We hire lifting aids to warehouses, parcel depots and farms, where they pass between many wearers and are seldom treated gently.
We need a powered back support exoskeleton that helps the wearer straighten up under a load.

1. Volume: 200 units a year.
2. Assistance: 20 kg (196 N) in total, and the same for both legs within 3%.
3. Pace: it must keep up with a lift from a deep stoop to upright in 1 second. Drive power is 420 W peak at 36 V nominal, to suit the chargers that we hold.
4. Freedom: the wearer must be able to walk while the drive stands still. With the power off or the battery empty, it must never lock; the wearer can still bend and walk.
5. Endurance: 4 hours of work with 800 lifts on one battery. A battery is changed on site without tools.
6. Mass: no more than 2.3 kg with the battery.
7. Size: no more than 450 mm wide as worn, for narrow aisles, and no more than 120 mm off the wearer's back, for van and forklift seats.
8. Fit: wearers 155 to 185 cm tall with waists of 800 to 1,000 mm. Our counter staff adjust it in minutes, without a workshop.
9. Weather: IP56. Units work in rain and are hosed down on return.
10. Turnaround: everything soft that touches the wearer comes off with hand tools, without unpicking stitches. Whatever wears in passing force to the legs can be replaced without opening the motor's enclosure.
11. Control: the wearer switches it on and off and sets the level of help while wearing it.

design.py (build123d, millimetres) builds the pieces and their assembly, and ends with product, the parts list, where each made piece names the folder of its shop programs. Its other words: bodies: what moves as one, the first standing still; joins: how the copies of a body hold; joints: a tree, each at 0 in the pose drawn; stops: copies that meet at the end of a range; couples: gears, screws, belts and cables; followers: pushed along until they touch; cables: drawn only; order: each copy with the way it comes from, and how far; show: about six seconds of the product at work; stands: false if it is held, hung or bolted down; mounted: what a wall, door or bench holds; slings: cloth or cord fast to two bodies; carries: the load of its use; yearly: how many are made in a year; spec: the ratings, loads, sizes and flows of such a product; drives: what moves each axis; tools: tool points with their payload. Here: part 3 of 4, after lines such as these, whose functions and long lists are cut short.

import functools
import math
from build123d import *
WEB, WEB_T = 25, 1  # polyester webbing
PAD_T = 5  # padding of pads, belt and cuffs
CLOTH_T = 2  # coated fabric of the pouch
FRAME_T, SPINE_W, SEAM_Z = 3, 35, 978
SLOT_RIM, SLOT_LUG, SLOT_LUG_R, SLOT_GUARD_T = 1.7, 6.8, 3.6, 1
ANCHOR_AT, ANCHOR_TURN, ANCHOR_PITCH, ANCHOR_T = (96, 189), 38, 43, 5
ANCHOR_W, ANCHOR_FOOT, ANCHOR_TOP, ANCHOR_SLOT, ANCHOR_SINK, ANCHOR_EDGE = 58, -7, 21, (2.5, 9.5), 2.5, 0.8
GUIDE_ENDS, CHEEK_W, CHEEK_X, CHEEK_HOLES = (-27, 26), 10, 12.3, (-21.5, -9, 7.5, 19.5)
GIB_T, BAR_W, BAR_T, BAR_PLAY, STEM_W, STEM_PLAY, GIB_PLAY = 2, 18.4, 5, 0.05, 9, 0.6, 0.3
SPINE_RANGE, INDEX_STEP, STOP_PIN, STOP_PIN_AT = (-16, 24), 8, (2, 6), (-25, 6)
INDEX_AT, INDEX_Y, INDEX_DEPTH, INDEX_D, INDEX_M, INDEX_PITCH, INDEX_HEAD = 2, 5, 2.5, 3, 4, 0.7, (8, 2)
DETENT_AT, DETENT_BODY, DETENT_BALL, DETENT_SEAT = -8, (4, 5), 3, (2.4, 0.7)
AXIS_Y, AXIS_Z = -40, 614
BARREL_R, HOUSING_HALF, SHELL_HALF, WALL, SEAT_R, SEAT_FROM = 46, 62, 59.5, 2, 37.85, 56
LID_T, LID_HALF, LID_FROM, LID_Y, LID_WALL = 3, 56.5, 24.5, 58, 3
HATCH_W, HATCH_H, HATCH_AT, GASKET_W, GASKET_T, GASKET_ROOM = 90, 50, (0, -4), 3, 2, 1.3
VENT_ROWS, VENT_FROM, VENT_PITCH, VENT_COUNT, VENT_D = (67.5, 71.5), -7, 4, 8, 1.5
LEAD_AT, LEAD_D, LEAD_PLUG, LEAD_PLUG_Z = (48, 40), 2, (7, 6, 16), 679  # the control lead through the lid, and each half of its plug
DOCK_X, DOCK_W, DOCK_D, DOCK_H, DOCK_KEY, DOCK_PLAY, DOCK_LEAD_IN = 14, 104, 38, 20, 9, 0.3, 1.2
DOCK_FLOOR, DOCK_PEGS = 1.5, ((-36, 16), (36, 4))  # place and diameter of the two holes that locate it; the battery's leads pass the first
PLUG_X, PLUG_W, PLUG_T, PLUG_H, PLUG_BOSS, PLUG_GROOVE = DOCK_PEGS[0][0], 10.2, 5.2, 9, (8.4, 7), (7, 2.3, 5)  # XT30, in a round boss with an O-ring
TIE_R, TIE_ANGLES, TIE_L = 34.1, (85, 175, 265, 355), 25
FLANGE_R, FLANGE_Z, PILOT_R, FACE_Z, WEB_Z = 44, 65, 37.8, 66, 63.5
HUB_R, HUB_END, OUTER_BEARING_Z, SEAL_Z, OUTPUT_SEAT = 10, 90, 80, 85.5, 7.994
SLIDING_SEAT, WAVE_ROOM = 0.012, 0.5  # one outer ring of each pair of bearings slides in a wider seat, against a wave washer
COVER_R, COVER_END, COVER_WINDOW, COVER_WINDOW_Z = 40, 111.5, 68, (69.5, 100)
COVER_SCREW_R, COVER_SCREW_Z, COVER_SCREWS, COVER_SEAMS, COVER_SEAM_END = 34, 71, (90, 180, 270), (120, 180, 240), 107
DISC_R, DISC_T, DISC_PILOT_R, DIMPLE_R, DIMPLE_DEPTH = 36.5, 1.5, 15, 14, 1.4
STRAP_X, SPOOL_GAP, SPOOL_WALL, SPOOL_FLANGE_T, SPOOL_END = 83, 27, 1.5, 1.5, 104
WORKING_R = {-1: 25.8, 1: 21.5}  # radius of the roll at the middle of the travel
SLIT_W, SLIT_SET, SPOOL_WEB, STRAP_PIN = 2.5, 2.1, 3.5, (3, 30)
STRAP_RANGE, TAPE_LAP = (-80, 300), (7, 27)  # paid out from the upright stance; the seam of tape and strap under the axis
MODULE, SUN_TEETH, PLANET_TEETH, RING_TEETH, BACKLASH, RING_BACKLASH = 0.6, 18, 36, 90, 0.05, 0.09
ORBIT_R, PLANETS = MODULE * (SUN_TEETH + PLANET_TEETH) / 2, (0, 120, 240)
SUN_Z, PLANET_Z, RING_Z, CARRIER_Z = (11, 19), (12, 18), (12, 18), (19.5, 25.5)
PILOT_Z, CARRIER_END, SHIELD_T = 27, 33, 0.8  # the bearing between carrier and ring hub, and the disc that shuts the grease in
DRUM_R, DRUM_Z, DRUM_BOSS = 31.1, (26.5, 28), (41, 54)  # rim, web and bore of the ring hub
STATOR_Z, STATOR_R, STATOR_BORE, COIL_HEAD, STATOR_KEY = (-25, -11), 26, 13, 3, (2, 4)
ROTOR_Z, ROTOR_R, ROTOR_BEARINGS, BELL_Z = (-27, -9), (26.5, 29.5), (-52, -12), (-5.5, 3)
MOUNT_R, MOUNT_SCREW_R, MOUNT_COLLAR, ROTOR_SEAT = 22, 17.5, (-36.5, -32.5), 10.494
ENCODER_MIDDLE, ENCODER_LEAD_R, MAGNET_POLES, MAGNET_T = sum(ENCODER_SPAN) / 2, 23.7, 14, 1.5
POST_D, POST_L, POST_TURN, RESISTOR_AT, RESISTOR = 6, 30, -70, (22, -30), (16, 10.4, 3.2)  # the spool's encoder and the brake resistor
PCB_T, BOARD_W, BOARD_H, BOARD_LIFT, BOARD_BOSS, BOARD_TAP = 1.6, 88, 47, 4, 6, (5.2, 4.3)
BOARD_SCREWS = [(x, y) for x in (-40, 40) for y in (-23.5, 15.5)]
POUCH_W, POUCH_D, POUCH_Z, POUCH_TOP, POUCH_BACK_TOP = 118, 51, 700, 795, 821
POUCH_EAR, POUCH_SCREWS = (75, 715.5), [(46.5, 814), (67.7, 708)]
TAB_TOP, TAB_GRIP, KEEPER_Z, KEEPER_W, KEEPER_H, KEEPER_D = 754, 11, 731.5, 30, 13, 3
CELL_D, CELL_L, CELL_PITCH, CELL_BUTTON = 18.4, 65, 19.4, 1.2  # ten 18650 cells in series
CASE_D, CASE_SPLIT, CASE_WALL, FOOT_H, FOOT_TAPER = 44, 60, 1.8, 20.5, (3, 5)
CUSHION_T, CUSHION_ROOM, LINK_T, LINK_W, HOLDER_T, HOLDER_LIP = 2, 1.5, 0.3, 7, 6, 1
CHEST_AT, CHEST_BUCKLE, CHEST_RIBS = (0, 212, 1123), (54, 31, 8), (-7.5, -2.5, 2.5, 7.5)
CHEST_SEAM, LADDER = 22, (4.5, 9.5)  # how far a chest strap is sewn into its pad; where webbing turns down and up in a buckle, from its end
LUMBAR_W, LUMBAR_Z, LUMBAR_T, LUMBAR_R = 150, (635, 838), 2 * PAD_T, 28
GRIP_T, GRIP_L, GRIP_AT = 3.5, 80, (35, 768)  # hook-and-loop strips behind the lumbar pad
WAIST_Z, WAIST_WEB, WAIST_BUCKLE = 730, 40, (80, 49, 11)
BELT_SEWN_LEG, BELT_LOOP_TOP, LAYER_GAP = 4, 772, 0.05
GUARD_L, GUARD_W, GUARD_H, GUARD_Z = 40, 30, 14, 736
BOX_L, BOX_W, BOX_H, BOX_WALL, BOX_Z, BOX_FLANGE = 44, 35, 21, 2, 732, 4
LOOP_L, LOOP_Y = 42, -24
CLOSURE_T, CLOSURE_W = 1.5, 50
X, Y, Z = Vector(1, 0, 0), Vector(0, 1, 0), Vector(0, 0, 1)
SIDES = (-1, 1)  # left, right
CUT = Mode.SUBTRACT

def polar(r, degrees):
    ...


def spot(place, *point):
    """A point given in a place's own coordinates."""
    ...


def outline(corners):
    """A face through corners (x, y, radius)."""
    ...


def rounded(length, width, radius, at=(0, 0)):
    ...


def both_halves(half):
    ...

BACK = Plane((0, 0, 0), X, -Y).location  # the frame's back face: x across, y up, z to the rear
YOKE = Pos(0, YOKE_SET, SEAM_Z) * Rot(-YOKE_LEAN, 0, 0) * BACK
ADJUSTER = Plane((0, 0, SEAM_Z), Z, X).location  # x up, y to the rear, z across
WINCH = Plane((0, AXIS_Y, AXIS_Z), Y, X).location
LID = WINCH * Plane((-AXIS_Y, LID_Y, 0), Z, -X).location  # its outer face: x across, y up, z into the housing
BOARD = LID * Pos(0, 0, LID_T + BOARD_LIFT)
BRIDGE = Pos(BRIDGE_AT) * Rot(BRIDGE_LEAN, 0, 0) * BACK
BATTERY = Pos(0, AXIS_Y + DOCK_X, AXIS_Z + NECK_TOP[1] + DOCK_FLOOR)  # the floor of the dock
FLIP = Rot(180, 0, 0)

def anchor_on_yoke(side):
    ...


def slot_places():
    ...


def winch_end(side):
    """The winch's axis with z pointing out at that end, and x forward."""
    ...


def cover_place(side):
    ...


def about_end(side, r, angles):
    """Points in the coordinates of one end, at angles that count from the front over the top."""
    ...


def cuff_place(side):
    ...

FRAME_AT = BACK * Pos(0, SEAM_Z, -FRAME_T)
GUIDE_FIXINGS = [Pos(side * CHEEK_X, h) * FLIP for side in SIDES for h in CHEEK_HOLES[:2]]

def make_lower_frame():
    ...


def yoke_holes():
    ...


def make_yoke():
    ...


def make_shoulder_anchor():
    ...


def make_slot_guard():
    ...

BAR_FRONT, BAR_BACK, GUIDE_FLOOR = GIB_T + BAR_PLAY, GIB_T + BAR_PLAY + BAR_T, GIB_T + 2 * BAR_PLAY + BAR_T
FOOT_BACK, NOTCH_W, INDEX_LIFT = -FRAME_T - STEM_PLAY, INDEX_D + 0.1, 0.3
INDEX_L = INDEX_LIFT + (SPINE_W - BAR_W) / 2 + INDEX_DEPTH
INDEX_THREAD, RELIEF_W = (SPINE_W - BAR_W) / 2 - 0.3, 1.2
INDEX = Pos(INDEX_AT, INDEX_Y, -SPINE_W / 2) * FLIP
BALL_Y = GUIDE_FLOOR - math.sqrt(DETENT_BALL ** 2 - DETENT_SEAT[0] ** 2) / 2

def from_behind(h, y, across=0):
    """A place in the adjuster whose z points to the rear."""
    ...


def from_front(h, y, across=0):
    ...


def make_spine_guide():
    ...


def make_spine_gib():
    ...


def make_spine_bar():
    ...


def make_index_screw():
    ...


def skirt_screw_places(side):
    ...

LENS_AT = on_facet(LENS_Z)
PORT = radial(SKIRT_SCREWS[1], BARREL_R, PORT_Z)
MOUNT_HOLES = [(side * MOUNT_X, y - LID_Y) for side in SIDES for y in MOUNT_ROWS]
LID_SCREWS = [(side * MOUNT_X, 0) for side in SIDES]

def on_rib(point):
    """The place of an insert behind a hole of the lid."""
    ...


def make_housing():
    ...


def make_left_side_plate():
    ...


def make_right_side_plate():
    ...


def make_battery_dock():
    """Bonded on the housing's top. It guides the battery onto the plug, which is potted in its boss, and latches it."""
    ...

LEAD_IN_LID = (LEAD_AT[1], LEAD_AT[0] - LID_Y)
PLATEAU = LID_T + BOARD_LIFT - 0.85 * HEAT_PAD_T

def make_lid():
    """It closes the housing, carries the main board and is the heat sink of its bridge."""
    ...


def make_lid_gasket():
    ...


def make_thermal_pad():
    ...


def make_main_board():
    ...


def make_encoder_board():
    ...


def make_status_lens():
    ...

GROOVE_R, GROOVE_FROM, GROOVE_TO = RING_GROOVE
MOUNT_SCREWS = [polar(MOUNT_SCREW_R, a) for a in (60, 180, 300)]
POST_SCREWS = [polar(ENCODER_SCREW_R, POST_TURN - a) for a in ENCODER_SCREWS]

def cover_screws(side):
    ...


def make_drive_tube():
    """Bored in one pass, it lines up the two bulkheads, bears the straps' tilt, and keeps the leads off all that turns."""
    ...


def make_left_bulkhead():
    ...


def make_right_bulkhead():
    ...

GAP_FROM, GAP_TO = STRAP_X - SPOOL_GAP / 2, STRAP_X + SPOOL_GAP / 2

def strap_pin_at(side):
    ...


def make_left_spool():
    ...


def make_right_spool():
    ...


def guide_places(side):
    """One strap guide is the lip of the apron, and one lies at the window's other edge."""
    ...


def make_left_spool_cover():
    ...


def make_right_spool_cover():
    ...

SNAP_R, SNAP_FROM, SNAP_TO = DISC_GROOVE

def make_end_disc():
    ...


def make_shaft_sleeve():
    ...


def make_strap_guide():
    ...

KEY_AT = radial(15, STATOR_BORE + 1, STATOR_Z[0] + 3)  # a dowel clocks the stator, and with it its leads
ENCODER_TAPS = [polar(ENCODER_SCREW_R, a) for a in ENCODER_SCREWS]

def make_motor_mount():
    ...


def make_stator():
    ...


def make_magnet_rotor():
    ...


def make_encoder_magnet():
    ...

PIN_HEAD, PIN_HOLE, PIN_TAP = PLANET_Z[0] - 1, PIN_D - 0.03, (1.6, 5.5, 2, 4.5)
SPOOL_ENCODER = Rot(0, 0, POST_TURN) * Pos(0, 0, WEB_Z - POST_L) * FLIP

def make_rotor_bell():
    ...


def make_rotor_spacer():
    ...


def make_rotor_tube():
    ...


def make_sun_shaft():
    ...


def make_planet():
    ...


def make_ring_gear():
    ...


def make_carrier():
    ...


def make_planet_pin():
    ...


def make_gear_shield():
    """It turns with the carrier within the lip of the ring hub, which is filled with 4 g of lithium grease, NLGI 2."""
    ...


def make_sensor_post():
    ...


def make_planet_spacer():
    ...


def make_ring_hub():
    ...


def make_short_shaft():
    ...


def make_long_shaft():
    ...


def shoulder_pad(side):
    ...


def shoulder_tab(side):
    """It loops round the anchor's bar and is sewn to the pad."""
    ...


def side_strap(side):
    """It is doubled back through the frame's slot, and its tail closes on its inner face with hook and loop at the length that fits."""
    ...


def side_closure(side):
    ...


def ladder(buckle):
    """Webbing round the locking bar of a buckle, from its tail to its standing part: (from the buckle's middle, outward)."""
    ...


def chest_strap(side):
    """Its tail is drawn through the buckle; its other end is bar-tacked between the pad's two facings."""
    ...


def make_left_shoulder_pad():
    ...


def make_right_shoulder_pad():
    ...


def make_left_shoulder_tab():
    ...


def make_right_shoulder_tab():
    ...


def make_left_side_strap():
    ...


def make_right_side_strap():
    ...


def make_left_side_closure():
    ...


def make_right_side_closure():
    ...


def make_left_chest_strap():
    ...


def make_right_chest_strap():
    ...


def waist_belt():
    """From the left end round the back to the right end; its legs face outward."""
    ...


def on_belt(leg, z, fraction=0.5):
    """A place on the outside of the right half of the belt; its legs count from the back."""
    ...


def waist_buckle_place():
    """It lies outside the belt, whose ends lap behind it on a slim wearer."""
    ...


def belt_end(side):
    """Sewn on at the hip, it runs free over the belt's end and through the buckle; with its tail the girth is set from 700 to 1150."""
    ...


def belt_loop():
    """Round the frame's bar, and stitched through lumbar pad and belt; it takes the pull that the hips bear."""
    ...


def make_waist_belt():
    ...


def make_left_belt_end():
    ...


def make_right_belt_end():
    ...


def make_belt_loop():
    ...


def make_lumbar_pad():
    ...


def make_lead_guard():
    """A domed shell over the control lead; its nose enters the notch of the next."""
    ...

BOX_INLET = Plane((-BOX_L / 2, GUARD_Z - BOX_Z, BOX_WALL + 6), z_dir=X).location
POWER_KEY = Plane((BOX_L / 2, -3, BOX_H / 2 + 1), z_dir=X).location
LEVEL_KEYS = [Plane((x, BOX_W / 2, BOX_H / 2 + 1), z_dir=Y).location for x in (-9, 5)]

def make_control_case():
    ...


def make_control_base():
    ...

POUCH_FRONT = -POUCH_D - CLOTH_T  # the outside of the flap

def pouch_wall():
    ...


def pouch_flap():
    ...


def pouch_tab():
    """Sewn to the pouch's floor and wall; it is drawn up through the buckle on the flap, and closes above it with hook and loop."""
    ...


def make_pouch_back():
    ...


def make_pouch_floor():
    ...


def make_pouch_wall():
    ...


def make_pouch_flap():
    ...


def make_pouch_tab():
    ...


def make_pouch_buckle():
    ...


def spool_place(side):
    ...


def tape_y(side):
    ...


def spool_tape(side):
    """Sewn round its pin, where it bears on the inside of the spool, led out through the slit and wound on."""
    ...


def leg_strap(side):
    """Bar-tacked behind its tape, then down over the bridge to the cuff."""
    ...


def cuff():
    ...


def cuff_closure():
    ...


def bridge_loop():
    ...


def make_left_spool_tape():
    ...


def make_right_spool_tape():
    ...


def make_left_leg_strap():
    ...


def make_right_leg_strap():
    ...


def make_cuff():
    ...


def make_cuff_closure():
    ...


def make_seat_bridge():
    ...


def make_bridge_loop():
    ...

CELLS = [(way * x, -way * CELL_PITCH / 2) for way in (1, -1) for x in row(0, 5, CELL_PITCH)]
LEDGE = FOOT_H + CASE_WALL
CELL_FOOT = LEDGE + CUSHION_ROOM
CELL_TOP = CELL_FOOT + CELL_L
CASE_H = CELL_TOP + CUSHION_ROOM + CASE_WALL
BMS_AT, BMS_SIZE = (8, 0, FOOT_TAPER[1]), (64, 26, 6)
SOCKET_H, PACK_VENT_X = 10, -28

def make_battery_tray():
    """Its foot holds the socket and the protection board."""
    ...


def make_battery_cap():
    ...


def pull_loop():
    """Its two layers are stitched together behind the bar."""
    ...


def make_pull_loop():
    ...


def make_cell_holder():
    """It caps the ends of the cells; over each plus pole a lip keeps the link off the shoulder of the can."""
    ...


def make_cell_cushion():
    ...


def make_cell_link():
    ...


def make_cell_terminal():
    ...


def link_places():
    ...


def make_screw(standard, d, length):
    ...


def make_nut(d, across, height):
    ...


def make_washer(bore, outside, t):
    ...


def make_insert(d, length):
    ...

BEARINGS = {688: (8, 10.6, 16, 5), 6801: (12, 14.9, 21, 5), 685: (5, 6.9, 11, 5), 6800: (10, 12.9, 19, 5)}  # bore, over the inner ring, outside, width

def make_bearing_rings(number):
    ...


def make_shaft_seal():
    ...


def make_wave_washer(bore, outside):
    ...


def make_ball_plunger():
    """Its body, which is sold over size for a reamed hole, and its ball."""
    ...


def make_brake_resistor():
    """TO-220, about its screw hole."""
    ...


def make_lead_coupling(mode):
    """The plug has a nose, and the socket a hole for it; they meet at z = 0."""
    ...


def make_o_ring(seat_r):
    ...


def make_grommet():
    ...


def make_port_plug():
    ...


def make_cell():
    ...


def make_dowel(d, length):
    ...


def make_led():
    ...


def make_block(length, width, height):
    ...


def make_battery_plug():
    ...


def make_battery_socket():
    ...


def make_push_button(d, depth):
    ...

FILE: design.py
def make_buckle(length, height, thick, webbing, ribs=()):
    """A side-release buckle along X, with a locking bar in each half: its housing at -X, and its prong."""
    end, mouth = length / 2, 0.2 * length
    (down, tail), (_, high), (up, _), (_, low) = ladder((length, height, thick))
    halves = []
    for way, inner_end in ((-1, mouth), (1, mouth + 0.1)):
        with BuildPart() as half:
            extrude(Rot(0, 0, -90) * outline(both_halves([(height / 2, inner_end, 1), (height / 2, way * end, 3)])), thick / 2, both=True)
            chamfer([e for f in half.faces().filter_by(Axis.Z) for e in f.edges()], 0.8)
            with Locations((way * (up + down) / 2, 0, 0)):
                Box(down - up + 3 * WEB_T, webbing + 1, thick, mode=CUT)
            with Locations((way * end, 0, tail + WEB_T / 2 + LAYER_GAP)):
                Box(2 * LADDER[0], webbing + 1, thick, align=(Align.CENTER, Align.CENTER, Align.MAX), mode=CUT)
            bar = rounded(down - up - WEB_T - 0.1, high - low - WEB_T - 0.1, 1.1, (way * (up + down) / 2, (high + low) / 2))
            extrude(Plane.XZ * bar, webbing / 2 + 1, both=True)
            if way < 0:
                with Locations((mouth, 0, 0)):
                    Box(0.85 * length, height - 4, thick - 3, mode=CUT)
                with Locations([(-0.05 * length, y * 0.56 * height, 0) for y in SIDES]):
                    Cylinder(0.2 * height, thick, mode=CUT)
                for y in ribs:
                    with Locations((-0.07 * length, y, thick / 2)):
                        Box(0.4 * length, 2, 1.2)
            else:
                with Locations((0, 0, 0), *((0, y * (height / 2 - 4), 0) for y in SIDES)):
                    Box(2 * mouth + 1, 3.4, thick - 3.4)
                with Locations([(-0.05 * length, y * (height / 2 - 3), 0) for y in SIDES]):
                    Cylinder(2.8, thick - 3.4)
        halves.append(half.part)
    return halves


# ---------------------------------------------------------------- assembly
def on_planets(z=0):
    return [WINCH * Rot(0, 0, a) * Pos(ORBIT_R, 0, z) for a in PLANETS]


ENDS = [winch_end(side) for side in SIDES]
ANCHORS = [YOKE * anchor_on_yoke(side) for side in SIDES]
ANCHOR_SCREWS = [a * Pos(end * ANCHOR_PITCH / 2, 0) for a in ANCHORS for end in SIDES]
GUARD_SCREWS = [BACK * p * Pos(SLOT_LUG, 0) for p in slot_places()]
POUCH_FIXINGS = [BACK * Pos(side * x, z) for side in SIDES for x, z in POUCH_SCREWS]
OUTPUT_BEARINGS = [end * Pos(0, 0, z) for end in ENDS for z in (WEB_Z, OUTER_BEARING_Z)]
GUARDS = [on_belt(leg, GUARD_Z, fraction) for leg, fraction in enumerate((0.56, 0.52, 0.48))]
CONTROL = on_belt(3, BOX_Z, 0.56)
WAIST = waist_buckle_place()
CHEST = Plane(CHEST_AT, -X, Y).location
PLUG = BATTERY * Pos(PLUG_X, 0, PLUG_BOSS[1])
ENCODERS = [WINCH * Pos(0, 0, MOUNT_COLLAR[1]), WINCH * SPOOL_ENCODER]
BRAKE = WINCH * Pos(*polar(*RESISTOR_AT), WEB_Z) * Rot(0, 0, 90) * FLIP
LEAD_JOINT = Pos(LEAD_AT[1], LEAD_PLUG[1] / 2, LEAD_PLUG_Z + LEAD_PLUG[2])

if __name__ == "__main__":
    anchor, slot_guard, gib, disc, guide, sleeve = make_shoulder_anchor(), make_slot_guard(), make_spine_gib(), make_end_disc(), make_strap_guide(), make_shaft_sleeve()
    planet, planet_pin, planet_spacer, lead_guard = make_planet(), make_planet_pin(), make_planet_spacer(), make_lead_guard()
    encoder, magnet, post = make_encoder_board(), make_encoder_magnet(), make_sensor_post()
    knee_cuff, closure, loop, lumbar_ply = make_cuff(), make_cuff_closure(), make_bridge_loop(), make_lumbar_pad()
    cell, holder, cushion, link, terminal = make_cell(), make_cell_holder(), make_cell_cushion(), make_cell_link(), make_cell_terminal()
    (output_inner, output_outer), (rotor_inner, rotor_outer), (planet_inner, planet_outer), (pilot_inner, pilot_outer) = map(make_bearing_rings, BEARINGS)
    chest_housing, chest_prong = make_buckle(*CHEST_BUCKLE, WEB, CHEST_RIBS)
    waist_housing, waist_prong = make_buckle(*WAIST_BUCKLE, WAIST_WEB)
    plunger, ball = make_ball_plunger()
    button_m25, button_m3, button_m3_long = make_screw("ISO7380", 2.5, 6), make_screw("ISO7380", 3, 8), make_screw("ISO7380", 3, 10)
    button_m4, button_m4_long, yoke_screw = make_screw("ISO7380", 4, 8), make_screw("ISO7380", 4, 16), make_screw("ISO7380", 3, 6)
    sunk_m3, guide_screw, tie_screw = make_screw("ISO10642", 3, 10), make_screw("ISO10642", 3, 12), make_screw("ISO10642", 2.5, TIE_L)
    cap_m2_short, cap_m2, cap_m25, cap_m3 = make_screw("ISO4762", 2, 4), make_screw("ISO4762", 2, 5), make_screw("ISO4762", 2.5, 5), make_screw("ISO4762", 3, 10)
    nut_m25, nut_m3, washer, insert_m3, insert_m4 = make_nut(2.5, 5, 2), make_nut(3, 5.5, 2.4), make_washer(4.3, 9, 0.8), make_insert(3, 4), make_insert(4, 6)
    o_ring, disc_ring, grommet, output_wave = make_o_ring(GROOVE_R), make_o_ring(SNAP_R), make_grommet(), make_wave_washer(13.2, 15.8)
    seal, strap_pin, grip, level_key = make_shaft_seal(), make_dowel(*STRAP_PIN), make_block(WEB, GRIP_L, GRIP_T), make_push_button(6, 7)
    membrane = make_block(VENT_COUNT * VENT_PITCH + 1, 9, 0.3)
    assembly = Compound(children=[
        FRAME_AT * make_lower_frame(),  # Lower frame-1
        *[BACK * p * slot_guard for p in slot_places()],  # Slot guard
        *[p * Pos(0, 0, SLOT_GUARD_T) * button_m25 for p in GUARD_SCREWS],  # Guard screw
        *[p * Pos(0, 0, -FRAME_T) * FLIP * nut_m25 for p in GUARD_SCREWS],  # Guard nut
        ADJUSTER * make_spine_guide(),  # Spine guide-1
        *[ADJUSTER * p * gib for p in (from_behind(0, 0), from_front(0, GIB_T))],  # Spine gib
        *[FRAME_AT * p * guide_screw for p in GUIDE_FIXINGS],  # Cheek screw
        *[ADJUSTER * from_front(h, 0, side * CHEEK_X) * button_m3 for side in SIDES for h in CHEEK_HOLES[2:]],  # Gib screw
        ADJUSTER * INDEX * Pos(0, 0, INDEX_LIFT) * make_index_screw(),  # Index screw-1
        ADJUSTER * make_spine_bar(),  # Spine bar-1
        ADJUSTER * from_behind(STOP_PIN_AT[0], STEM_PLAY, STOP_PIN_AT[1]) * make_dowel(*STOP_PIN),  # Stop pin-1
        ADJUSTER * from_behind(DETENT_AT, BAR_BACK) * plunger,  # Detent body-1
        ADJUSTER * from_behind(DETENT_AT, BALL_Y) * ball,  # Detent ball-1
        YOKE * Pos(0, 0, -FRAME_T) * make_yoke(),  # Yoke-1
        *[YOKE * Pos(x, y, -FRAME_T) * FLIP * yoke_screw for x, y in yoke_holes()[:4]],  # Yoke screw
        *[p * anchor for p in ANCHORS],  # Shoulder anchor
        *[p * Pos(0, 0, ANCHOR_T - ANCHOR_SINK) * button_m3 for p in ANCHOR_SCREWS],  # Anchor screw
        *[p * Pos(0, 0, -FRAME_T) * FLIP * nut_m3 for p in ANCHOR_SCREWS],  # Anchor nut
        shoulder_pad(-1).place * make_left_shoulder_pad(),  # Left shoulder pad-1
        shoulder_pad(1).place * make_right_shoulder_pad(),  # Right shoulder pad-1
        shoulder_tab(-1).place * make_left_shoulder_tab(),  # Left shoulder tab-1
        shoulder_tab(1).place * make_right_shoulder_tab(),  # Right shoulder tab-1
        side_strap(-1).place * make_left_side_strap(),  # Left side strap-1
        side_strap(1).place * make_right_side_strap(),  # Right side strap-1
        side_closure(-1).place * make_left_side_closure(),  # Left side closure-1
        side_closure(1).place * make_right_side_closure(),  # Right side closure-1
        chest_strap(-1).place * make_left_chest_strap(),  # Left chest strap-1
        chest_strap(1).place * make_right_chest_strap(),  # Right chest strap-1
        CHEST * chest_housing,  # Chest buckle housing-1
        CHEST * chest_prong,  # Chest buckle prong-1
        *[BACK * Pos(side * GRIP_AT[0], GRIP_AT[1], -FRAME_T - GRIP_T) * grip for side in SIDES],  # Pad fastener
        *[BACK * Pos(0, sum(LUMBAR_Z) / 2, -FRAME_T - GRIP_T - ply * PAD_T) * lumbar_ply for ply in (1, 2)],  # Lumbar pad
        waist_belt().place * make_waist_belt(),  # Waist belt-1
        belt_end(-1).place * make_left_belt_end(),  # Left belt end-1
        belt_end(1).place * make_right_belt_end(),  # Right belt end-1
        belt_loop().place * make_belt_loop(),  # Belt loop-1
        WAIST * Rot(0, 0, 180) * waist_housing,  # Waist buckle housing-1
        WAIST * Rot(0, 0, 180) * waist_prong,  # Waist buckle prong-1
        *[p * lead_guard for p in GUARDS],  # Lead guard
        CONTROL * make_control_base(),  # Control base-1
        CONTROL * make_control_case(),  # Control case-1
        CONTROL * POWER_KEY * make_push_button(10, 10),  # Power button-1
        *[CONTROL * p * level_key for p in LEVEL_KEYS],  # Level button
        BACK * Pos(0, POUCH_Z) * make_pouch_back(),  # Pouch back-1
        Pos(0, 0, POUCH_Z) * make_pouch_floor(),  # Pouch floor-1
        pouch_wall().place * make_pouch_wall(),  # Pouch wall-1
        pouch_flap().place * make_pouch_flap(),  # Pouch flap-1
        pouch_tab().place * make_pouch_tab(),  # Pouch tab-1
        BACK * Pos(0, TAB_TOP - TAB_GRIP / 2, -POUCH_FRONT) * make_block(WEB, TAB_GRIP, CLOSURE_T),  # Pouch fastener-1
        BACK * Pos(0, KEEPER_Z, -POUCH_FRONT) * make_pouch_buckle(),  # Pouch buckle-1
        *[p * Pos(0, 0, CLOTH_T) * button_m3 for p in POUCH_FIXINGS],  # Pouch screw
        *[p * Pos(0, 0, -FRAME_T) * FLIP * nut_m3 for p in POUCH_FIXINGS],  # Pouch nut
        BATTERY * make_battery_tray(),  # Battery tray-1
        BATTERY * make_battery_cap(),  # Battery cap-1
        pull_loop().place * make_pull_loop(),  # Pull loop-1
        *[BATTERY * (Pos(x, y, CELL_TOP) * FLIP if k % 2 else Pos(x, y, CELL_FOOT)) * cell for k, (x, y) in enumerate(CELLS)],  # Cell
        *[BATTERY * p * Pos(0, 0, CELL_BUTTON - HOLDER_LIP) * holder for p in (Pos(0, 0, CELL_FOOT), Pos(0, 0, CELL_TOP) * FLIP)],  # Cell holder
        *[BATTERY * p * link for p in link_places()],  # Cell link
        *[BATTERY * Pos(*CELLS[k], CELL_FOOT - LINK_T) * terminal for k in (0, -1)],  # Cell terminal
        *[BATTERY * Pos(0, 0, z) * cushion for z in (LEDGE, CASE_H - CASE_WALL - CUSHION_T)],  # Cell cushion
        BATTERY * Pos(BMS_AT) * make_block(*BMS_SIZE),  # Protection board-1
        PLUG * make_battery_socket(),  # Battery socket-1
        PLUG * Pos(0, 0, -PLUG_H) * make_battery_plug(),  # Battery plug-1
        BATTERY * Pos(PLUG_X, 0, sum(PLUG_GROOVE[1:]) / 2) * make_o_ring(PLUG_GROOVE[0]),  # Plug seal-1
        WINCH * make_housing(),  # Housing-1
        WINCH * make_left_side_plate(),  # Left side plate-1
        WINCH * make_right_side_plate(),  # Right side plate-1
        BATTERY * make_battery_dock(),  # Battery dock-1
        *[WINCH * on_rib(p) * insert_m4 for p in MOUNT_HOLES],  # Mount insert
        *[WINCH * on_rib(p) * insert_m3 for p in LID_SCREWS],  # Lid insert
        WINCH * PORT * make_port_plug(),  # Port plug-1
        WINCH * LENS_AT * make_status_lens(),  # Status lens-1
        WINCH * LENS_AT * Pos(0, 0, -8) * make_led(),  # Status LED-1
        WINCH * Pos(VENT_FROM + (VENT_COUNT - 1) * VENT_PITCH / 2, sum(VENT_ROWS) / 2, SHELL_HALF - 0.3) * membrane,  # Vent membrane-1
        BATTERY * Pos(PACK_VENT_X + 2, 0, CASE_H - CASE_WALL - 0.3) * membrane,  # Vent membrane-2
        LID * make_lid(),  # Lid-1
        LID * Pos(0, 0, LID_T + (GASKET_ROOM - GASKET_T) / 2) * make_lid_gasket(),  # Lid gasket-1
        *[LID * Pos(x, y) * FLIP * sunk_m3 for x, y in LID_SCREWS],  # Lid screw
        *[LID * Pos(x, y, -FRAME_T) * FLIP * button_m4_long for x, y in MOUNT_HOLES],  # Mount screw
        *[p * grommet for p in (LID * Pos(LEAD_IN_LID), CONTROL * BOX_INLET)],  # Lead grommet
        LEAD_JOINT * make_lead_coupling(CUT),  # Lead socket-1
        LEAD_JOINT * make_lead_coupling(Mode.ADD),  # Lead plug-1
        LID * Pos(0, 0, PLATEAU) * make_thermal_pad(),  # Thermal pad-1
        BOARD * make_main_board(),  # Main board-1
        *[BOARD * Pos(x, y, PCB_T) * cap_m25 for x, y in BOARD_SCREWS],  # Board screw
        ENDS[0] * make_left_bulkhead(),  # Left bulkhead-1
        ENDS[1] * make_right_bulkhead(),  # Right bulkhead-1
        WINCH * make_drive_tube(),  # Drive tube-1
        *[winch_end(side) * Pos(x, y, FACE_Z) * tie_screw for side in SIDES for x, y in about_end(side, TIE_R, TIE_ANGLES)],  # Tie screw
        *[end * Pos(0, 0, (GROOVE_FROM + GROOVE_TO) / 2) * o_ring for end in ENDS],  # Bulkhead seal
        *[WINCH * p * button_m3_long for side in SIDES for p in skirt_screw_places(side)],  # Skirt screw
        *[p * output_outer for p in OUTPUT_BEARINGS],  # Output bearing outer
        *[p * output_inner for p in OUTPUT_BEARINGS],  # Output bearing inner
        *[end * Pos(0, 0, OUTER_BEARING_Z - WAVE_ROOM) * output_wave for end in ENDS],  # Output wave washer
        *[end * Pos(0, 0, SEAL_Z) * seal for end in ENDS],  # Shaft seal
        *[p * Pos(0, 0, 5) * sleeve for p in OUTPUT_BEARINGS],  # Shaft sleeve
        WINCH * make_motor_mount(),  # Motor mount-1
        *[ENDS[0] * Pos(x, y, FACE_Z) * sunk_m3 for x, y in MOUNT_SCREWS],  # Motor screw
        WINCH * make_stator(),  # Stator-1
        WINCH * KEY_AT * FLIP * make_dowel(*STATOR_KEY),  # Stator key-1
        *[p * encoder for p in ENCODERS],  # Encoder board
        *[p * Pos(x, y, PCB_T) * cap_m2 for p in ENCODERS for x, y in ENCODER_TAPS],  # Encoder screw
        *[WINCH * Pos(x, y, WEB_Z - POST_L) * post for x, y in POST_SCREWS],  # Sensor post
        *[WINCH * Pos(x, y, FACE_Z) * sunk_m3 for x, y in POST_SCREWS],  # Post screw
        BRAKE * make_brake_resistor(),  # Brake resistor-1
        WINCH * Pos(*polar(*RESISTOR_AT), FACE_Z) * sunk_m3,  # Resistor screw-1
        BRAKE * Pos(0, 0, RESISTOR[2]) * nut_m3,  # Resistor nut-1
        WINCH * Pos(0, 0, ROTOR_BEARINGS[0] + 5) * make_wave_washer(18.6, 20.8),  # Rotor wave washer-1
        *[WINCH * Pos(0, 0, z) * rotor_outer for z in ROTOR_BEARINGS],  # Rotor bearing outer
        *[WINCH * Pos(0, 0, z) * rotor_inner for z in ROTOR_BEARINGS],  # Rotor bearing inner
        WINCH * make_sun_shaft(),  # Sun shaft-1
        WINCH * make_rotor_tube(),  # Rotor tube-1
        WINCH * make_rotor_spacer(),  # Rotor spacer-1
        WINCH * make_rotor_bell(),  # Rotor bell-1
        WINCH * make_magnet_rotor(),  # Magnet rotor-1
        *[WINCH * Pos(0, 0, z) * magnet for z in (ROTOR_Z[0] - MAGNET_T, DRUM_Z[1])],  # Encoder magnet
        ENDS[0] * make_long_shaft(),  # Long shaft-1
        WINCH * make_carrier(),  # Carrier-1
        WINCH * Pos(0, 0, CARRIER_END) * washer,  # Carrier washer-1
        WINCH * Pos(0, 0, CARRIER_END + 0.8) * make_nut(4, 7, 5),  # Carrier nut-1
        WINCH * Pos(0, 0, PILOT_Z) * pilot_inner,  # Pilot bearing inner-1
        WINCH * Pos(0, 0, PILOT_Z) * pilot_outer,  # Pilot bearing outer-1
        *[p * planet_pin for p in on_planets()],  # Planet pin
        *[p * planet_spacer for p in on_planets()],  # Planet spacer
        *[p * planet_inner for p in on_planets(PLANET_Z[0])],  # Planet bearing inner
        *[p * planet_outer for p in on_planets(PLANET_Z[0])],  # Planet bearing outer
        *[p * Rot(0, 0, 180 / PLANET_TEETH) * planet for p in on_planets()],  # Planet
        WINCH * Pos(0, 0, PIN_HEAD - SHIELD_T) * make_gear_shield(),  # Gear shield-1
        *[p * FLIP * cap_m2_short for p in on_planets(PIN_HEAD - SHIELD_T)],  # Shield screw
        WINCH * make_ring_gear(),  # Ring gear-1
        WINCH * make_ring_hub(),  # Ring hub-1
        WINCH * make_short_shaft(),  # Short shaft-1
        spool_place(-1) * make_left_spool(),  # Left spool-1
        spool_place(1) * make_right_spool(),  # Right spool-1
        *[end * Pos(0, 0, SPOOL_END) * washer for end in ENDS],  # Spool washer
        *[end * Pos(0, 0, SPOOL_END + 0.8) * button_m4 for end in ENDS],  # Spool screw
        *[spool_place(side) * Pos(*strap_pin_at(side), GAP_TO + SPOOL_WEB - STRAP_PIN[1]) * strap_pin for side in SIDES],  # Strap pin
        cover_place(-1) * make_left_spool_cover(),  # Left spool cover-1
        cover_place(1) * make_right_spool_cover(),  # Right spool cover-1
        *[cover_place(side) * Pos(x, y, FACE_Z) * guide for side in SIDES for x, y in guide_places(side)],  # Strap guide
        *[winch_end(side) * Pos(x, y, COVER_SCREW_Z) * cap_m3 for side in SIDES for x, y in cover_screws(side)],  # Cover screw
        *[end * Pos(0, 0, COVER_END - DISC_T) * disc for end in ENDS],  # End disc
        *[end * Pos(0, 0, COVER_END - DISC_T + SNAP_FROM + 1) * disc_ring for end in ENDS],  # Disc ring
        spool_tape(-1).place * make_left_spool_tape(),  # Left spool tape-1
        spool_tape(1).place * make_right_spool_tape(),  # Right spool tape-1
        leg_strap(-1).place * make_left_leg_strap(),  # Left leg strap-1
        leg_strap(1).place * make_right_leg_strap(),  # Right leg strap-1
        BRIDGE * Pos(0, 0, -PAD_T) * make_seat_bridge(),  # Seat bridge-1
        *[BRIDGE * Pos(side * STRAP_X, LOOP_Y) * bridge_loop().place * loop for side in SIDES],  # Bridge loop
        *[cuff_place(side) * cuff().place * knee_cuff for side in SIDES],  # Cuff
        *[cuff_place(side) * cuff_closure().place * closure for side in SIDES],  # Cuff closure
    ])


# ---------------------------------------------------------------- product
def made(material, finish, *names, **more):
    return {name: {"folder": name.lower().replace(" ", "_"), "material": material, "finish": finish, **more} for name in names}


def standard(size, *names, finish="stainless steel"):
    return {name: {"bought": size, "finish": finish} for name in names}


def unit(name, what, material, finish, grams, **more):
    return {name: {"bought": what, "material": material, "finish": finish, "grams": grams, **more}}


def sealing(head, d, pitch, length, grams, *names, finish="stainless steel"):
    thread = {"male": True, "d": d, "pitch": pitch, "from": [0, 0, -0.62 * d * (head == "countersunk")], "to": [0, 0, -length]}
    what = f"self-sealing {head} screw M{d} x {length} with an O-ring under its head"
    return {name: unit(name, what, "stainless steel 304", finish, grams, threads=[thread])[name] for name in names}


GREY, CARBON, GUNMETAL, BLACK = "#a9abae fabric", "#3c3e41 plastic", "#55585b paint", "#26272a plastic"
PIECES = {
    **made("carbon fibre laminate", CARBON, "Lower frame", "Yoke"),  # with thin glass cloth on both faces, and its holes and edges sealed with epoxy
    **made("aluminium 7075-T6", "#5c5e61 anodised aluminium", "Spine gib", "Spine bar"),
    **made("aluminium 7075-T6", "#5c5e61 anodised aluminium", "Spine guide",
           threads=[{"male": False, "d": INDEX_M, "pitch": INDEX_PITCH, "from": [INDEX_AT, INDEX_Y, -SPINE_W / 2], "to": [INDEX_AT, INDEX_Y, -BAR_W / 2]}]),
    **made("alloy steel 42CrMo4", "nickel", "Index screw",
           threads=[{"male": True, "d": INDEX_M, "pitch": INDEX_PITCH, "from": [0, 0, -RELIEF_W], "to": [0, 0, -INDEX_THREAD]}]),
    **made("aluminium 6061-T6", "#55585b anodised aluminium", "Shoulder anchor"),
    **made("stainless steel 304", "stainless steel", "Slot guard"),
    **made("foam", GREY, "Left shoulder pad", "Right shoulder pad", "Waist belt", "Lumbar pad", "Cuff", "Seat bridge"),  # faced on both sides with fabric, which carries the pull
    # polyester webbing; coated fabric for the pouch, and hook-and-loop tape for the closures
    **made("fabric", GREY, "Left shoulder tab", "Right shoulder tab", "Left side strap", "Right side strap", "Left side closure", "Right side closure",
           "Left chest strap", "Right chest strap", "Left belt end", "Right belt end", "Belt loop", "Left spool tape", "Right spool tape", "Left leg strap",
           "Right leg strap", "Bridge loop", "Cuff closure", "Pouch back", "Pouch floor", "Pouch wall", "Pouch flap", "Pouch tab", "Pull loop"),
    **made("PC-ABS", GUNMETAL, "Housing"),
    **made("PA12", GUNMETAL, "Left side plate", "Right side plate", "Left spool cover", "Right spool cover", "Pouch buckle"),
    **made("PA12", BLACK, "Lead guard", "Cell holder"),
    **made("PA12", "#26272a paint", "Control base", "Control case", "Battery dock", "Battery tray", "Battery cap"),  # the battery's pieces in a flame-retardant grade
    **made("resin", "#1f8a7a plastic", "Status lens"),
    **made("aluminium 6061-T6", "#55585b anodised aluminium", "Left bulkhead", "Right bulkhead"),
    **made("aluminium 6061-T6", "anodised aluminium", "Lid", "Left spool", "Right spool", "End disc"),
    **made("aluminium 6061-T6", "aluminium", "Drive tube", "Motor mount", "Rotor tube", "Sensor post"),
    **made("aluminium 5052-H32", "aluminium", "Gear shield"),
    **made("aluminium 7075-T6", "aluminium", "Rotor bell", "Carrier", "Ring hub"),
    **made("case-hardening steel 16MnCr5", "steel", "Sun shaft", "Planet"),
    **made("alloy steel 42CrMo4", "steel", "Ring gear", "Planet pin"),
    **made("alloy steel 42CrMo4", "nickel", "Long shaft", "Short shaft"),
    **made("stainless steel 303", "stainless steel", "Shaft sleeve", "Rotor spacer", "Planet spacer"),
    **made("acetal (POM)", "black plastic", "Strap guide"),
    **made("foam", "black foam", "Lid gasket", "Cell cushion"),
    **made("silicone", "blue silicone", "Thermal pad"),  # a filled grade that conducts heat
    **made("copper", "copper", "Cell link", "Cell terminal"),
    **made("FR4", "green", "Main board", "Encoder board"),
    # All machine screws are bought with a thread-locking patch
    **standard("ISO7380 M2.5x6", "Guard screw"),
    **standard("ISO7380 M3x6", "Yoke screw"),
    **standard("ISO7380 M3x8", "Gib screw"),
    **standard("ISO10642 M3x12", "Cheek screw"),
    **standard("ISO7380 M3x8", "Anchor screw", "Pouch screw", finish="blackened steel"),
    **standard("ISO7380 M4x8", "Spool screw"),
    **standard("ISO7380 M4x16", "Mount screw"),
    **standard("ISO10642 M3x10", "Lid screw"),
    **standard("ISO4762 M2x5", "Encoder screw"),
    **standard("ISO4762 M2x4", "Shield screw"),
    **standard("ISO4762 M2.5x5", "Board screw"),
    **standard("ISO4762 M3x10", "Cover screw"),
    **standard("ISO2338 2x6", "Stop pin"),
    **standard("ISO2338 2x4", "Stator key"),
    **standard("ISO4032 M2.5", "Guard nut"),
    **standard("ISO4032 M3", "Anchor nut", "Pouch nut", "Resistor nut"),
    **standard("ISO10511 M4", "Carrier nut"),
    **standard("ISO7089 M4", "Carrier washer", "Spool washer"),
    **standard("INSERT M3x4", "Lid insert", finish="brass"),
    **standard("INSERT M4x6", "Mount insert", finish="brass"),
    **standard("BEARING 688", "Output bearing inner", "Output bearing outer", finish="steel"),
    **standard("BEARING 6801", "Rotor bearing inner", "Rotor bearing outer", finish="steel"),
    **standard("BEARING 685", "Planet bearing inner", "Planet bearing outer", finish="steel"),
    **standard("BEARING 6800", "Pilot bearing inner", "Pilot bearing outer", finish="steel"),
    **standard("ORING 14x2", "Plug seal", finish="black rubber"),
    **standard("ORING 72x2", "Bulkhead seal", finish="black rubber"),
    **standard("ORING 27x2", "Disc ring", finish="black rubber"),
    **standard("LED 3", "Status LED", finish="green plastic"),
    **unit("Cell", "18650 lithium-ion cell 3.6 V 2.0 Ah 22 A", "steel DC01", "steel", 42),
    **sealing("button-head", 3, 0.5, 10, 0.7, "Skirt screw", finish="blackened steel"),
    **sealing("countersunk", 3, 0.5, 10, 0.6, "Motor screw", "Post screw", "Resistor screw"),
    **sealing("countersunk", 2.5, 0.45, TIE_L, 0.9, "Tie screw"),
    **unit("Detent body", "press-in ball plunger 4 x 5, 4 to 6 N", "stainless steel 303", "stainless steel", 0.3),
    **unit("Detent ball", "press-in ball plunger 4 x 5, 4 to 6 N", "stainless steel 420", "stainless steel", 0.1),
    **unit("Output wave washer", "wave spring washer for a 688 bearing, 1.2 free, 25 N at 0.5", "spring steel", "steel", 0.1, flexible=True),
    **unit("Rotor wave washer", "wave spring washer for a 6801 bearing, 1.4 free, 30 N at 0.5", "spring steel", "steel", 0.1, flexible=True),
    **unit("Brake resistor", "thick-film resistor TO-220, 27 ohm 50 W, insulated case", "PA6", "black plastic", 2),
    **unit("Lead socket", "sealed keyed inline socket, 5 poles, 48 V 1 A", "PA6", "black plastic", 1),
    **unit("Lead plug", "sealed keyed inline plug, 5 poles, 48 V 1 A", "PA6", "black plastic", 1),
    **unit("Strap pin", "grooved pin ISO 8741 3 x 30", "stainless steel 303", "stainless steel", 1.7),
    **unit("Stator", "frameless outer-rotor brushless motor 59 x 14, 36 V, 420 W peak, 0.5 Nm rated, 1.3 Nm peak", "electrical steel M270-35A", "copper", 135),
    **unit("Magnet rotor", "frameless outer-rotor brushless motor 59 x 14, 36 V, 420 W peak, 0.5 Nm rated, 1.3 Nm peak", "mild steel S235", "blackened steel", 65),
    **unit("Encoder magnet", "bonded ferrite encoder ring magnet 53 x 59 x 1.5, 14 poles", "ferrite", "black plastic", 3),
    **unit("Shaft seal", "rotary shaft seal 10 x 16 x 4 NBR", "rubber NBR", "black rubber", 1),
    **unit("Lead grommet", "sealing grommet for a 2 mm lead, 4.5 hole", "rubber EPDM", "black rubber", 0.2),
    **unit("Port plug", "push-in sealing plug for a 4 mm hole", "rubber EPDM", "black rubber", 0.1),
    **unit("Vent membrane", "self-adhesive polyester-backed vent membrane 33 x 9", "PET", "white plastic", 0.1),
    **unit("Protection board", "10S lithium protection and balancing board 15 A with thermistor", "FR4", "green plastic", 22),
    **unit("Battery socket", "XT30 socket 15 A, 30 A peak", "PA6", "yellow plastic", 1.2),
    **unit("Battery plug", "XT30 plug 15 A, 30 A peak", "PA6", "yellow plastic", 1.2),
    **unit("Power button", "sealed latching push switch 10 mm, 48 V 0.1 A", "stainless steel 304", "stainless steel", 4),
    **unit("Level button", "sealed push switch 6 mm, 24 V 0.05 A", "stainless steel 304", "stainless steel", 1),
    **unit("Pad fastener", "self-adhesive hook-and-loop strip 25 x 80, mated", "fabric", "black fabric", 3),
    **unit("Pouch fastener", "sew-on hook-and-loop patch 25 x 11, mated", "fabric", GREY, 0.3),
    **unit("Chest buckle housing", "dual-adjust side-release buckle for 25 mm webbing", "acetal (POM)", "#b4b7ba plastic", 6),
    **unit("Chest buckle prong", "dual-adjust side-release buckle for 25 mm webbing", "acetal (POM)", "#b4b7ba plastic", 4),
    **unit("Waist buckle housing", "dual-adjust side-release buckle for 40 mm webbing", "acetal (POM)", "#45474a plastic", 14),
    **unit("Waist buckle prong", "dual-adjust side-release buckle for 40 mm webbing", "acetal (POM)", "#45474a plastic", 10),
}


def copies(name, count):
    return [f"{name}-{k + 1}" for k in range(count)]


def one(*names):
    return [f"{name}-1" for name in names]


def joined(kind, *pairs):
    """Pairs of copies; a name without a number is the first copy."""
    return [[a if "-" in a else a + "-1", b if "-" in b else b + "-1", kind] for a, b in pairs]


def numbers(vector):
    return [round(v, 3) for v in vector]

def aim(place, *way):
    """A direction given in a place's own coordinates."""
    return numbers((spot(place, *way) - place.position).normalized())


def put(names, way=None, travel=30):
    step = {"put": [n if "-" in n or n[0] == "@" else n + "-1" for n in ([names] if isinstance(names, str) else names)]}
    return step | ({} if way is None else {"in_place": way} if isinstance(way, str) else {"from": numbers(way), "travel": travel})


def group(name, *steps):
    return {"group": name, "steps": list(steps)}


def lead(d, colour, *stations):
    """A lead on the frame through stations (place, point, direction)."""
    return {"d": d, "finish": f"{colour} rubber", "through": [["frame", numbers(spot(place, *at)), aim(place, *way)] for place, at, way in stations]}


def inserts(k):
    return [f"Lid insert-{k}", *copies("Mount insert", 2 * k)[-2:]]


HANDS = {-1: "Left", 1: "Right"}
NUMBERED = [(side, HANDS[side], k + 1) for k, side in enumerate(SIDES)]
PLANET_COPIES = range(1, len(PLANETS) + 1)
# In a lift both straps move alike: turns of each body for one turn of the left spool, and strap for one degree of a spool.
RING_TURNS = -WORKING_R[-1] / WORKING_R[1]
MOTOR_TURNS = 1 + (1 - RING_TURNS) * RING_TEETH / SUN_TEETH
PLANET_TURNS = (1 - MOTOR_TURNS) * SUN_TEETH / PLANET_TEETH
FEED = {side: -side * math.radians(WORKING_R[side]) for side in SIDES}
WINCH_RANGE = [round(travel / FEED[-1]) for travel in STRAP_RANGE]
MOTOR_RATED, MOTOR_PEAK, MOTOR_RPM, GEAR_YIELD, STRAP_PULL = 0.5, 1.3, 3000, 0.9, 196  # the drive's rating holds for both spools together
RELEASE, STOOP = 360 * math.ceil(INDEX_DEPTH / INDEX_PITCH), 450  # degrees of the index screw that free the spine, and of the winch in a deep stoop
AXIS = {"type": "hinge", "on": "frame", "at": [0, AXIS_Y, AXIS_Z], "axis": [1, 0, 0]}

BODIES = {
    "frame": one("Lower frame"),
    "yoke": [*one("Yoke", "Spine bar", "Stop pin", "Detent body", "Chest buckle housing", "Chest buckle prong"), *copies("Yoke screw", 4), *copies("Shoulder anchor", 2),
             *copies("Anchor screw", 4), *copies("Anchor nut", 4),
             *one(*(f"{hand} {name}" for hand in HANDS.values() for name in ("shoulder pad", "shoulder tab", "chest strap")))],
    "index screw": one("Index screw"),
    "detent ball": one("Detent ball"),
    "rotor": [*one("Sun shaft", "Rotor tube", "Rotor spacer", "Rotor bell", "Magnet rotor", "Encoder magnet"), *copies("Rotor bearing inner", 2)],
    "left spool": [*one("Left spool", "Long shaft", "Carrier", "Carrier washer", "Carrier nut", "Pilot bearing inner", "Gear shield", "Spool washer", "Spool screw",
                        "Strap pin"),
                   *copies("Output bearing inner", 2), *copies("Shaft sleeve", 2),
                   *(c for name in ("Planet pin", "Planet spacer", "Planet bearing inner", "Shield screw") for c in copies(name, len(PLANETS)))],
    "right spool": [*one("Right spool", "Short shaft", "Ring hub", "Ring gear", "Pilot bearing outer"), "Encoder magnet-2", *copies("Output bearing inner", 4)[2:],
                    *copies("Shaft sleeve", 4)[2:], "Spool washer-2", "Spool screw-2", "Strap pin-2"],
    **{f"planet {k}": [f"Planet-{k}", f"Planet bearing outer-{k}"] for k in PLANET_COPIES},
    "left leg": [*one("Cuff", "Cuff closure", "Left leg strap", "Seat bridge"), *copies("Bridge loop", 2)],
    "right leg": ["Cuff-2", "Cuff closure-2", "Right leg strap-1"],
}

JOINS = [
    # Each closure and fastener is sewn to one of its two pieces and hooks into the other
    *joined("sew", *((f"{hand} shoulder pad", f"{hand} {name}") for hand in HANDS.values() for name in ("shoulder tab", "chest strap", "side strap")),
            *((f"{hand} side strap", f"{hand} side closure") for hand in HANDS.values()),
            ("Lumbar pad", "Lumbar pad-2"), ("Lumbar pad-2", "Waist belt"), ("Lumbar pad", "Belt loop"), ("Waist belt", "Control base"),
            *(("Waist belt", c) for c in one("Left belt end", "Right belt end") + copies("Lead guard", 3)),
            ("Pouch back", "Pouch floor"), ("Pouch back", "Pouch wall"), ("Pouch floor", "Pouch wall"), ("Pouch back", "Pouch flap"),
            ("Pouch wall", "Pouch tab"), ("Pouch tab", "Pouch fastener"), ("Pouch flap", "Pouch fastener"), ("Pouch flap", "Pouch buckle"),
            ("Left leg strap", "Bridge loop"),  # the right strap slides in its loop, for walking
            *(pair for _, hand, k in NUMBERED for pair in ((f"Cuff-{k}", f"Cuff closure-{k}"), (f"Cuff-{k}", f"{hand} leg strap"),
                                                           (f"{hand} spool tape", f"{hand} leg strap"), ("Seat bridge", f"Bridge loop-{k}"),
                                                          ("Lumbar pad", f"Pad fastener-{k}")))),
    *joined("linked", *((f"{hand} shoulder tab", f"Shoulder anchor-{k}") for _, hand, k in NUMBERED)),
    *joined("tie", *(pair for _, hand, k in NUMBERED for pair in ((f"{hand} spool tape", f"Strap pin-{k}"), (f"{hand} side strap", "Lower frame")))),
    *joined("glue", ("Stator", "Motor mount"), ("Magnet rotor", "Rotor bell"), ("Encoder magnet", "Magnet rotor"), ("Status lens", "Housing"),
            ("Status LED", "Status lens"), ("Encoder magnet-2", "Ring hub"), ("Lead socket", "Lid"), ("Control case", "Control base"),
            ("Left side plate", "Housing"), ("Right side plate", "Housing"), ("Battery dock", "Housing"), ("Battery plug", "Battery dock"),
            ("Battery socket", "Battery tray"), ("Battery cap", "Battery tray"), ("Protection board", "Battery tray"),
            # these five are self-adhesive
            ("Vent membrane", "Right side plate"), ("Vent membrane-2", "Battery cap"), ("Cell cushion", "Battery tray"), ("Cell cushion-2", "Battery cap"), ("Thermal pad", "Lid"),
            *((holder, cell) for holder in copies("Cell holder", 2) for cell in copies("Cell", len(CELLS))),
            *((c, "Control case") for c in ["Power button", *copies("Level button", 2)]),
            *((c, "Lower frame") for c in copies("Pad fastener", 2)),
            ("Shaft sleeve-2", "Long shaft"), ("Shaft sleeve-4", "Short shaft")),  # a weak sealant keeps water from passing under these two
    *joined("snap", *((f"Disc ring-{k}", f"{hand} spool cover") for _, hand, k in NUMBERED), ("Battery tray", "Battery dock")),
    # The two plugs are sprung contacts that pull apart by hand, and the knurled inserts are melted in
    *joined("press", ("Rotor bell", "Sun shaft"), ("Ring hub", "Short shaft"), ("Ring gear", "Ring hub"), ("Carrier", "Long shaft"), ("Pilot bearing inner", "Carrier"),
            ("Stator key", "Motor mount"), ("Stop pin", "Spine bar"), ("Detent body", "Spine bar"), ("Battery plug", "Battery socket"), ("Lead plug", "Lead socket"),
            *((c, f"{hand} side plate") for _, hand, k in NUMBERED for c in inserts(k)),
            *(pair for k in PLANET_COPIES
              for pair in ((f"Planet pin-{k}", "Carrier"), (f"Planet bearing outer-{k}", f"Planet-{k}"), (f"Planet bearing inner-{k}", f"Planet pin-{k}"))),
            ("Rotor bearing outer-2", "Motor mount"), *((c, "Sun shaft") for c in copies("Rotor bearing inner", 2)),
            *((f"Output bearing outer-{2 * k - 1}", f"{hand} bulkhead") for _, hand, k in NUMBERED),
            *((c, "Long shaft" if n < 2 else "Short shaft") for n, c in enumerate(copies("Output bearing inner", 4))),
            *(pair for _, hand, k in NUMBERED for pair in ((f"Shaft seal-{k}", f"{hand} bulkhead"), (f"Strap pin-{k}", f"{hand} spool")))),
    # Laser spot welds, through the strip into the cells' poles.
    *joined("weld", *((f"Cell link-{k}", f"Cell-{n}") for k in range(1, len(CELLS)) for n in (k, k + 1)), ("Cell terminal-1", "Cell-1"),
            ("Cell terminal-2", f"Cell-{len(CELLS)}")),
]

JOINTS = [
    {"name": "winch", **AXIS, "moves": "left spool", "range": WINCH_RANGE},
    {"name": "right spool", **AXIS, "moves": "right spool"},
    {"name": "motor", **AXIS, "moves": "rotor"},
    *({"name": f"planet {k}", **AXIS, "on": "left spool", "moves": f"planet {k}", "at": numbers(p.position)} for k,
      p in zip(PLANET_COPIES, on_planets(sum(PLANET_Z) / 2))),
    *({"name": f"{hand.lower()} strap", "type": "cord", "on": "frame", "moves": f"{hand.lower()} leg", "at": [side * STRAP_X, tape_y(side), AXIS_Z],
       "axis": [0, 0, -1], "range": list(STRAP_RANGE)} for side, hand in HANDS.items()),
    {"name": "index", "type": "screw", "on": "frame", "moves": "index screw", "at": numbers((ADJUSTER * INDEX).position), "axis": [-1, 0, 0], "pitch": INDEX_PITCH,
     "range": [0, 360 * math.ceil(INDEX_L / INDEX_PITCH + 1)], "comes_out": True},
    {"name": "spine", "type": "slide", "on": "frame", "moves": "yoke", "at": [0, -INDEX_Y, SEAM_Z], "axis": [0, 0, 1], "range": list(SPINE_RANGE),
     "after": {"index": RELEASE}, "holds_by": one("Index screw", "Spine bar")},
    {"name": "detent", "type": "slide", "on": "yoke", "moves": "detent ball", "at": numbers(spot(ADJUSTER, DETENT_AT, BALL_Y)), "axis": [0, -1, 0], "range": [-0.8, 0]},
]

COUPLES = [
    {"follows": "motor", "drive": "winch", "ratio": MOTOR_TURNS, "between": one("Sun shaft", "Planet"), "planet": True},
    {"follows": "right spool", "drive": "winch", "ratio": RING_TURNS, "between": one("Ring gear", "Planet"), "planet": True},
    *({"follows": f"planet {k}", "drive": "winch", "ratio": PLANET_TURNS, "between": [f"Planet-{k}", "Sun shaft-1" if k == 1 else "Ring gear-1"],
       "planet": True} for k in PLANET_COPIES),
    *({"follows": f"{hand.lower()} strap", "drive": "winch" if side < 0 else "right spool", "ratio": FEED[side], "drum": f"{hand} spool-1"} for side,
      hand in HANDS.items()),
]


def bulkhead_steps(side):
    hand, k, out = HANDS[side], (side + 3) // 2, X * side
    return [put(f"{hand} bulkhead"), put([f"Output bearing {ring}-{2 * k - 1}" for ring in ("outer", "inner")], -out, 40), put(f"Shaft sleeve-{2 * k - 1}", out),
            put(f"Output wave washer-{k}", out), put([f"Output bearing {ring}-{2 * k}" for ring in ("outer", "inner")], out), put(f"Shaft seal-{k}", out),
            put(f"Bulkhead seal-{k}", "opened")]


def spool_steps(side):
    hand, k, out = HANDS[side], (side + 3) // 2, X * side
    return [*(put(f"Skirt screw-{2 * k - 1 + n}", aim(WINCH * p, 0, 0, 1)) for n, p in enumerate(skirt_screw_places(side))),
            put(f"Shaft sleeve-{2 * k}", out), group(f"spool {k}", put(f"{hand} spool"), put(f"{hand} spool tape", "wound"), put(f"Strap pin-{k}", out, 40)),
            put(f"@spool {k}", out, 50),
            put(f"Spool washer-{k}", out), put(f"Spool screw-{k}", out),
            group(f"cover {k}", put(f"{hand} spool cover"), put(copies("Strap guide", 2 * k)[-2:], -out, 50)), put(f"@cover {k}", out, 60),
            put(copies("Cover screw", 3 * k)[-3:], out, 60), group(f"disc {k}", put(f"End disc-{k}"), put(f"Disc ring-{k}", "opened")), put(f"@disc {k}", out)]


YOKE_OUT = Vector(aim(YOKE, 0, 0, 1))
# Cloth that is "threaded" or "wound" is led through or laid on and then sewn; "opened" rubber is stretched on or squeezed in
ORDER = [
    put("Lower frame"),
    put(copies("Slot guard", 6), -Y), put(copies("Guard screw", 6), -Y), put(copies("Guard nut", 6), Y),
    group("yoke", put("Yoke"), group("bar", put("Spine bar"), put("Stop pin", -Y), put(one("Detent body", "Detent ball"), -Y)), put("@bar", YOKE_OUT),
          put(copies("Yoke screw", 4), -YOKE_OUT), put(copies("Shoulder anchor", 2), YOKE_OUT), put(copies("Anchor screw", 4), YOKE_OUT),
          put(copies("Anchor nut", 4), -YOKE_OUT),
          group("guide", put("Spine guide"), put(copies("Spine gib", 2), Y), put(copies("Gib screw", 4), Y)),
          put("@guide", Z, 60) | {"aside": {"Detent ball-1": [0, DETENT_SEAT[1], 0]}}, put("Index screw", -X)),
    put("@yoke", Z, 60), put(copies("Cheek screw", 4), Y),
    group("winch",
          put("Housing"), group("left plate", put("Left side plate"), put(inserts(1), Y)), put("@left plate", -X, 40),
          group("right plate", put("Right side plate"), put(inserts(2), Y), put("Vent membrane", -X)), put("@right plate", X, 40),
          group("dock", put("Battery dock"), put("Battery plug", Z, 40), put("Plug seal", "opened")), put("@dock", Z),
          group("light", put("Status lens"), put("Status LED", aim(WINCH * LENS_AT, 0, 0, -1))), put("@light", aim(WINCH * LENS_AT, 0, 0, 1)),
          group("left half", *bulkhead_steps(-1), put("Long shaft", X, 70),
                group("motor", put("Motor mount"), put("Rotor wave washer", -X), put(one("Rotor bearing outer", "Rotor bearing inner"), -X), put("Rotor tube", X, 50),
                      put(["Rotor bearing outer-2", "Rotor bearing inner-2"], X), put("Encoder board", X, 40), put(copies("Encoder screw", 2), X, 40),
                      put("Stator key", aim(WINCH * KEY_AT, 0, 0, 1)), put("Stator", X), put("Sun shaft", -X, 90), put("Rotor spacer", X, 40),
                      group("rotor", put("Rotor bell"), put("Magnet rotor", -X), put("Encoder magnet", -X)), put("@rotor", X, 60)),
                put("@motor", X, 110), put(copies("Motor screw", 3), -X, 40),
                group("carrier", put("Carrier"), put(one("Pilot bearing inner", "Pilot bearing outer"), X),
                      *(step for k in PLANET_COPIES for step in (
                          group(f"planet {k}", put(f"Planet-{k}"), put([f"Planet bearing outer-{k}", f"Planet bearing inner-{k}"], -X),
                                put(f"Planet pin-{k}", -X), put(f"Planet spacer-{k}", X)),
                          put(f"@planet {k}", -X))),
                      put("Gear shield", -X), put(copies("Shield screw", len(PLANETS)), -X)),
                put("@carrier", X, 40), put("Carrier washer", X), put("Carrier nut", X), put("Drive tube", X, 110), put(copies("Tie screw", 4), -X, 50)),
          put("@left half", -X, 130),
          group("right half", *bulkhead_steps(1), put("Brake resistor", -X), put("Resistor screw", X), put("Resistor nut", -X),
                put(copies("Sensor post", 2), -X), put(copies("Post screw", 2), X), put("Encoder board-2", -X), put(copies("Encoder screw", 4)[2:], -X),
                group("ring", put("Ring hub"), put("Short shaft", X), put("Ring gear", -X), put("Encoder magnet-2", X, 90)), put("@ring", -X, 80)),
          put("@right half", X, 70), put(copies("Tie screw", 8)[4:], X, 50), *spool_steps(-1), *spool_steps(1),
          group("lid", put("Lid"), put("Lead grommet", "opened"), put("Lead socket", Y), put("Thermal pad", -Y), put("Main board", -Y),
                put(copies("Board screw", 4), -Y)),
          put("Lid gasket", Y), put("@lid", Y, 50), put(copies("Lid screw", 2), Y), put("Port plug", "opened")),
    put("@winch", -Y, 60), put(copies("Mount screw", 4), Y),
    group("pouch", put("Pouch back"), put("Pouch floor", -Y), put("Pouch wall", -Y)),
    {"put": ["@pouch"], "path": [[0, 0, DOCK_H + DOCK_FLOOR], [0, -70, 0]]}, put(copies("Pouch screw", 4), -Y, 70), put(copies("Pouch nut", 4), Y),
    group("battery", put("Battery tray"), put("Battery socket", Z, 70), put("Protection board", Z, 70), put("Cell cushion", Z, 70),
          group("pack", put("Cell holder"), put(copies("Cell", len(CELLS)), Z), put("Cell holder-2", Z), put(copies("Cell link", len(CELLS) - 1)[::2], Z),
                put(copies("Cell link", len(CELLS) - 1)[1::2] + copies("Cell terminal", 2), -Z)),
          put("@pack", Z, 70), group("cap", put("Battery cap"), put("Vent membrane-2", -Z, 40), put("Cell cushion-2", -Z, 40), put("Pull loop", "threaded")),
          put("@cap", Z, 40)),
    put("@battery", Z, 130), put("Pouch flap", -Y, 60), put("Pouch fastener", -Y), put("Pouch tab", "threaded"), put("Pouch buckle", -Y),
    {"put": one("Lead plug"), "path": [[0, 0, 7], [0, 30, 0]]}, put(copies("Pad fastener", 2), Y),
    group("belt", put("Waist belt"), put("Lumbar pad-2", -Y), put("Lumbar pad", -Y), *(put(f"Lead guard-{k + 1}", aim(p, 0, 0, 1)) for k, p in enumerate(GUARDS)),
          group("control", put("Control case"), put("Power button", aim(CONTROL, 1, 0, 0)), put(copies("Level button", 2), aim(CONTROL, 0, 1, 0)),
                put("Lead grommet-2", "opened"), put("Control base", aim(CONTROL, 0, 0, -1))),
          put("@control", aim(CONTROL, 0, 0, 1)),
          put(one("Waist buckle housing", "Waist buckle prong"), Y), put(one("Left belt end", "Right belt end"), "threaded")),
    put("@belt", Y, 60), put("Belt loop", "threaded"),
    put(one("Left shoulder tab", "Right shoulder tab", "Left side strap", "Right side strap"), "threaded"),
    put(one("Left side closure", "Right side closure"), "threaded"),
    put(one("Left shoulder pad", "Right shoulder pad"), "threaded"),
    put(one("Chest buckle housing", "Chest buckle prong"), Y), put(one("Left chest strap", "Right chest strap"), "threaded"),
    put(one("Left leg strap", "Right leg strap"), "threaded"), put("Seat bridge", Y), put(copies("Bridge loop", 2), -Y), put(copies("Cuff", 2), Y),
    put(copies("Cuff closure", 2), "wound"),
]
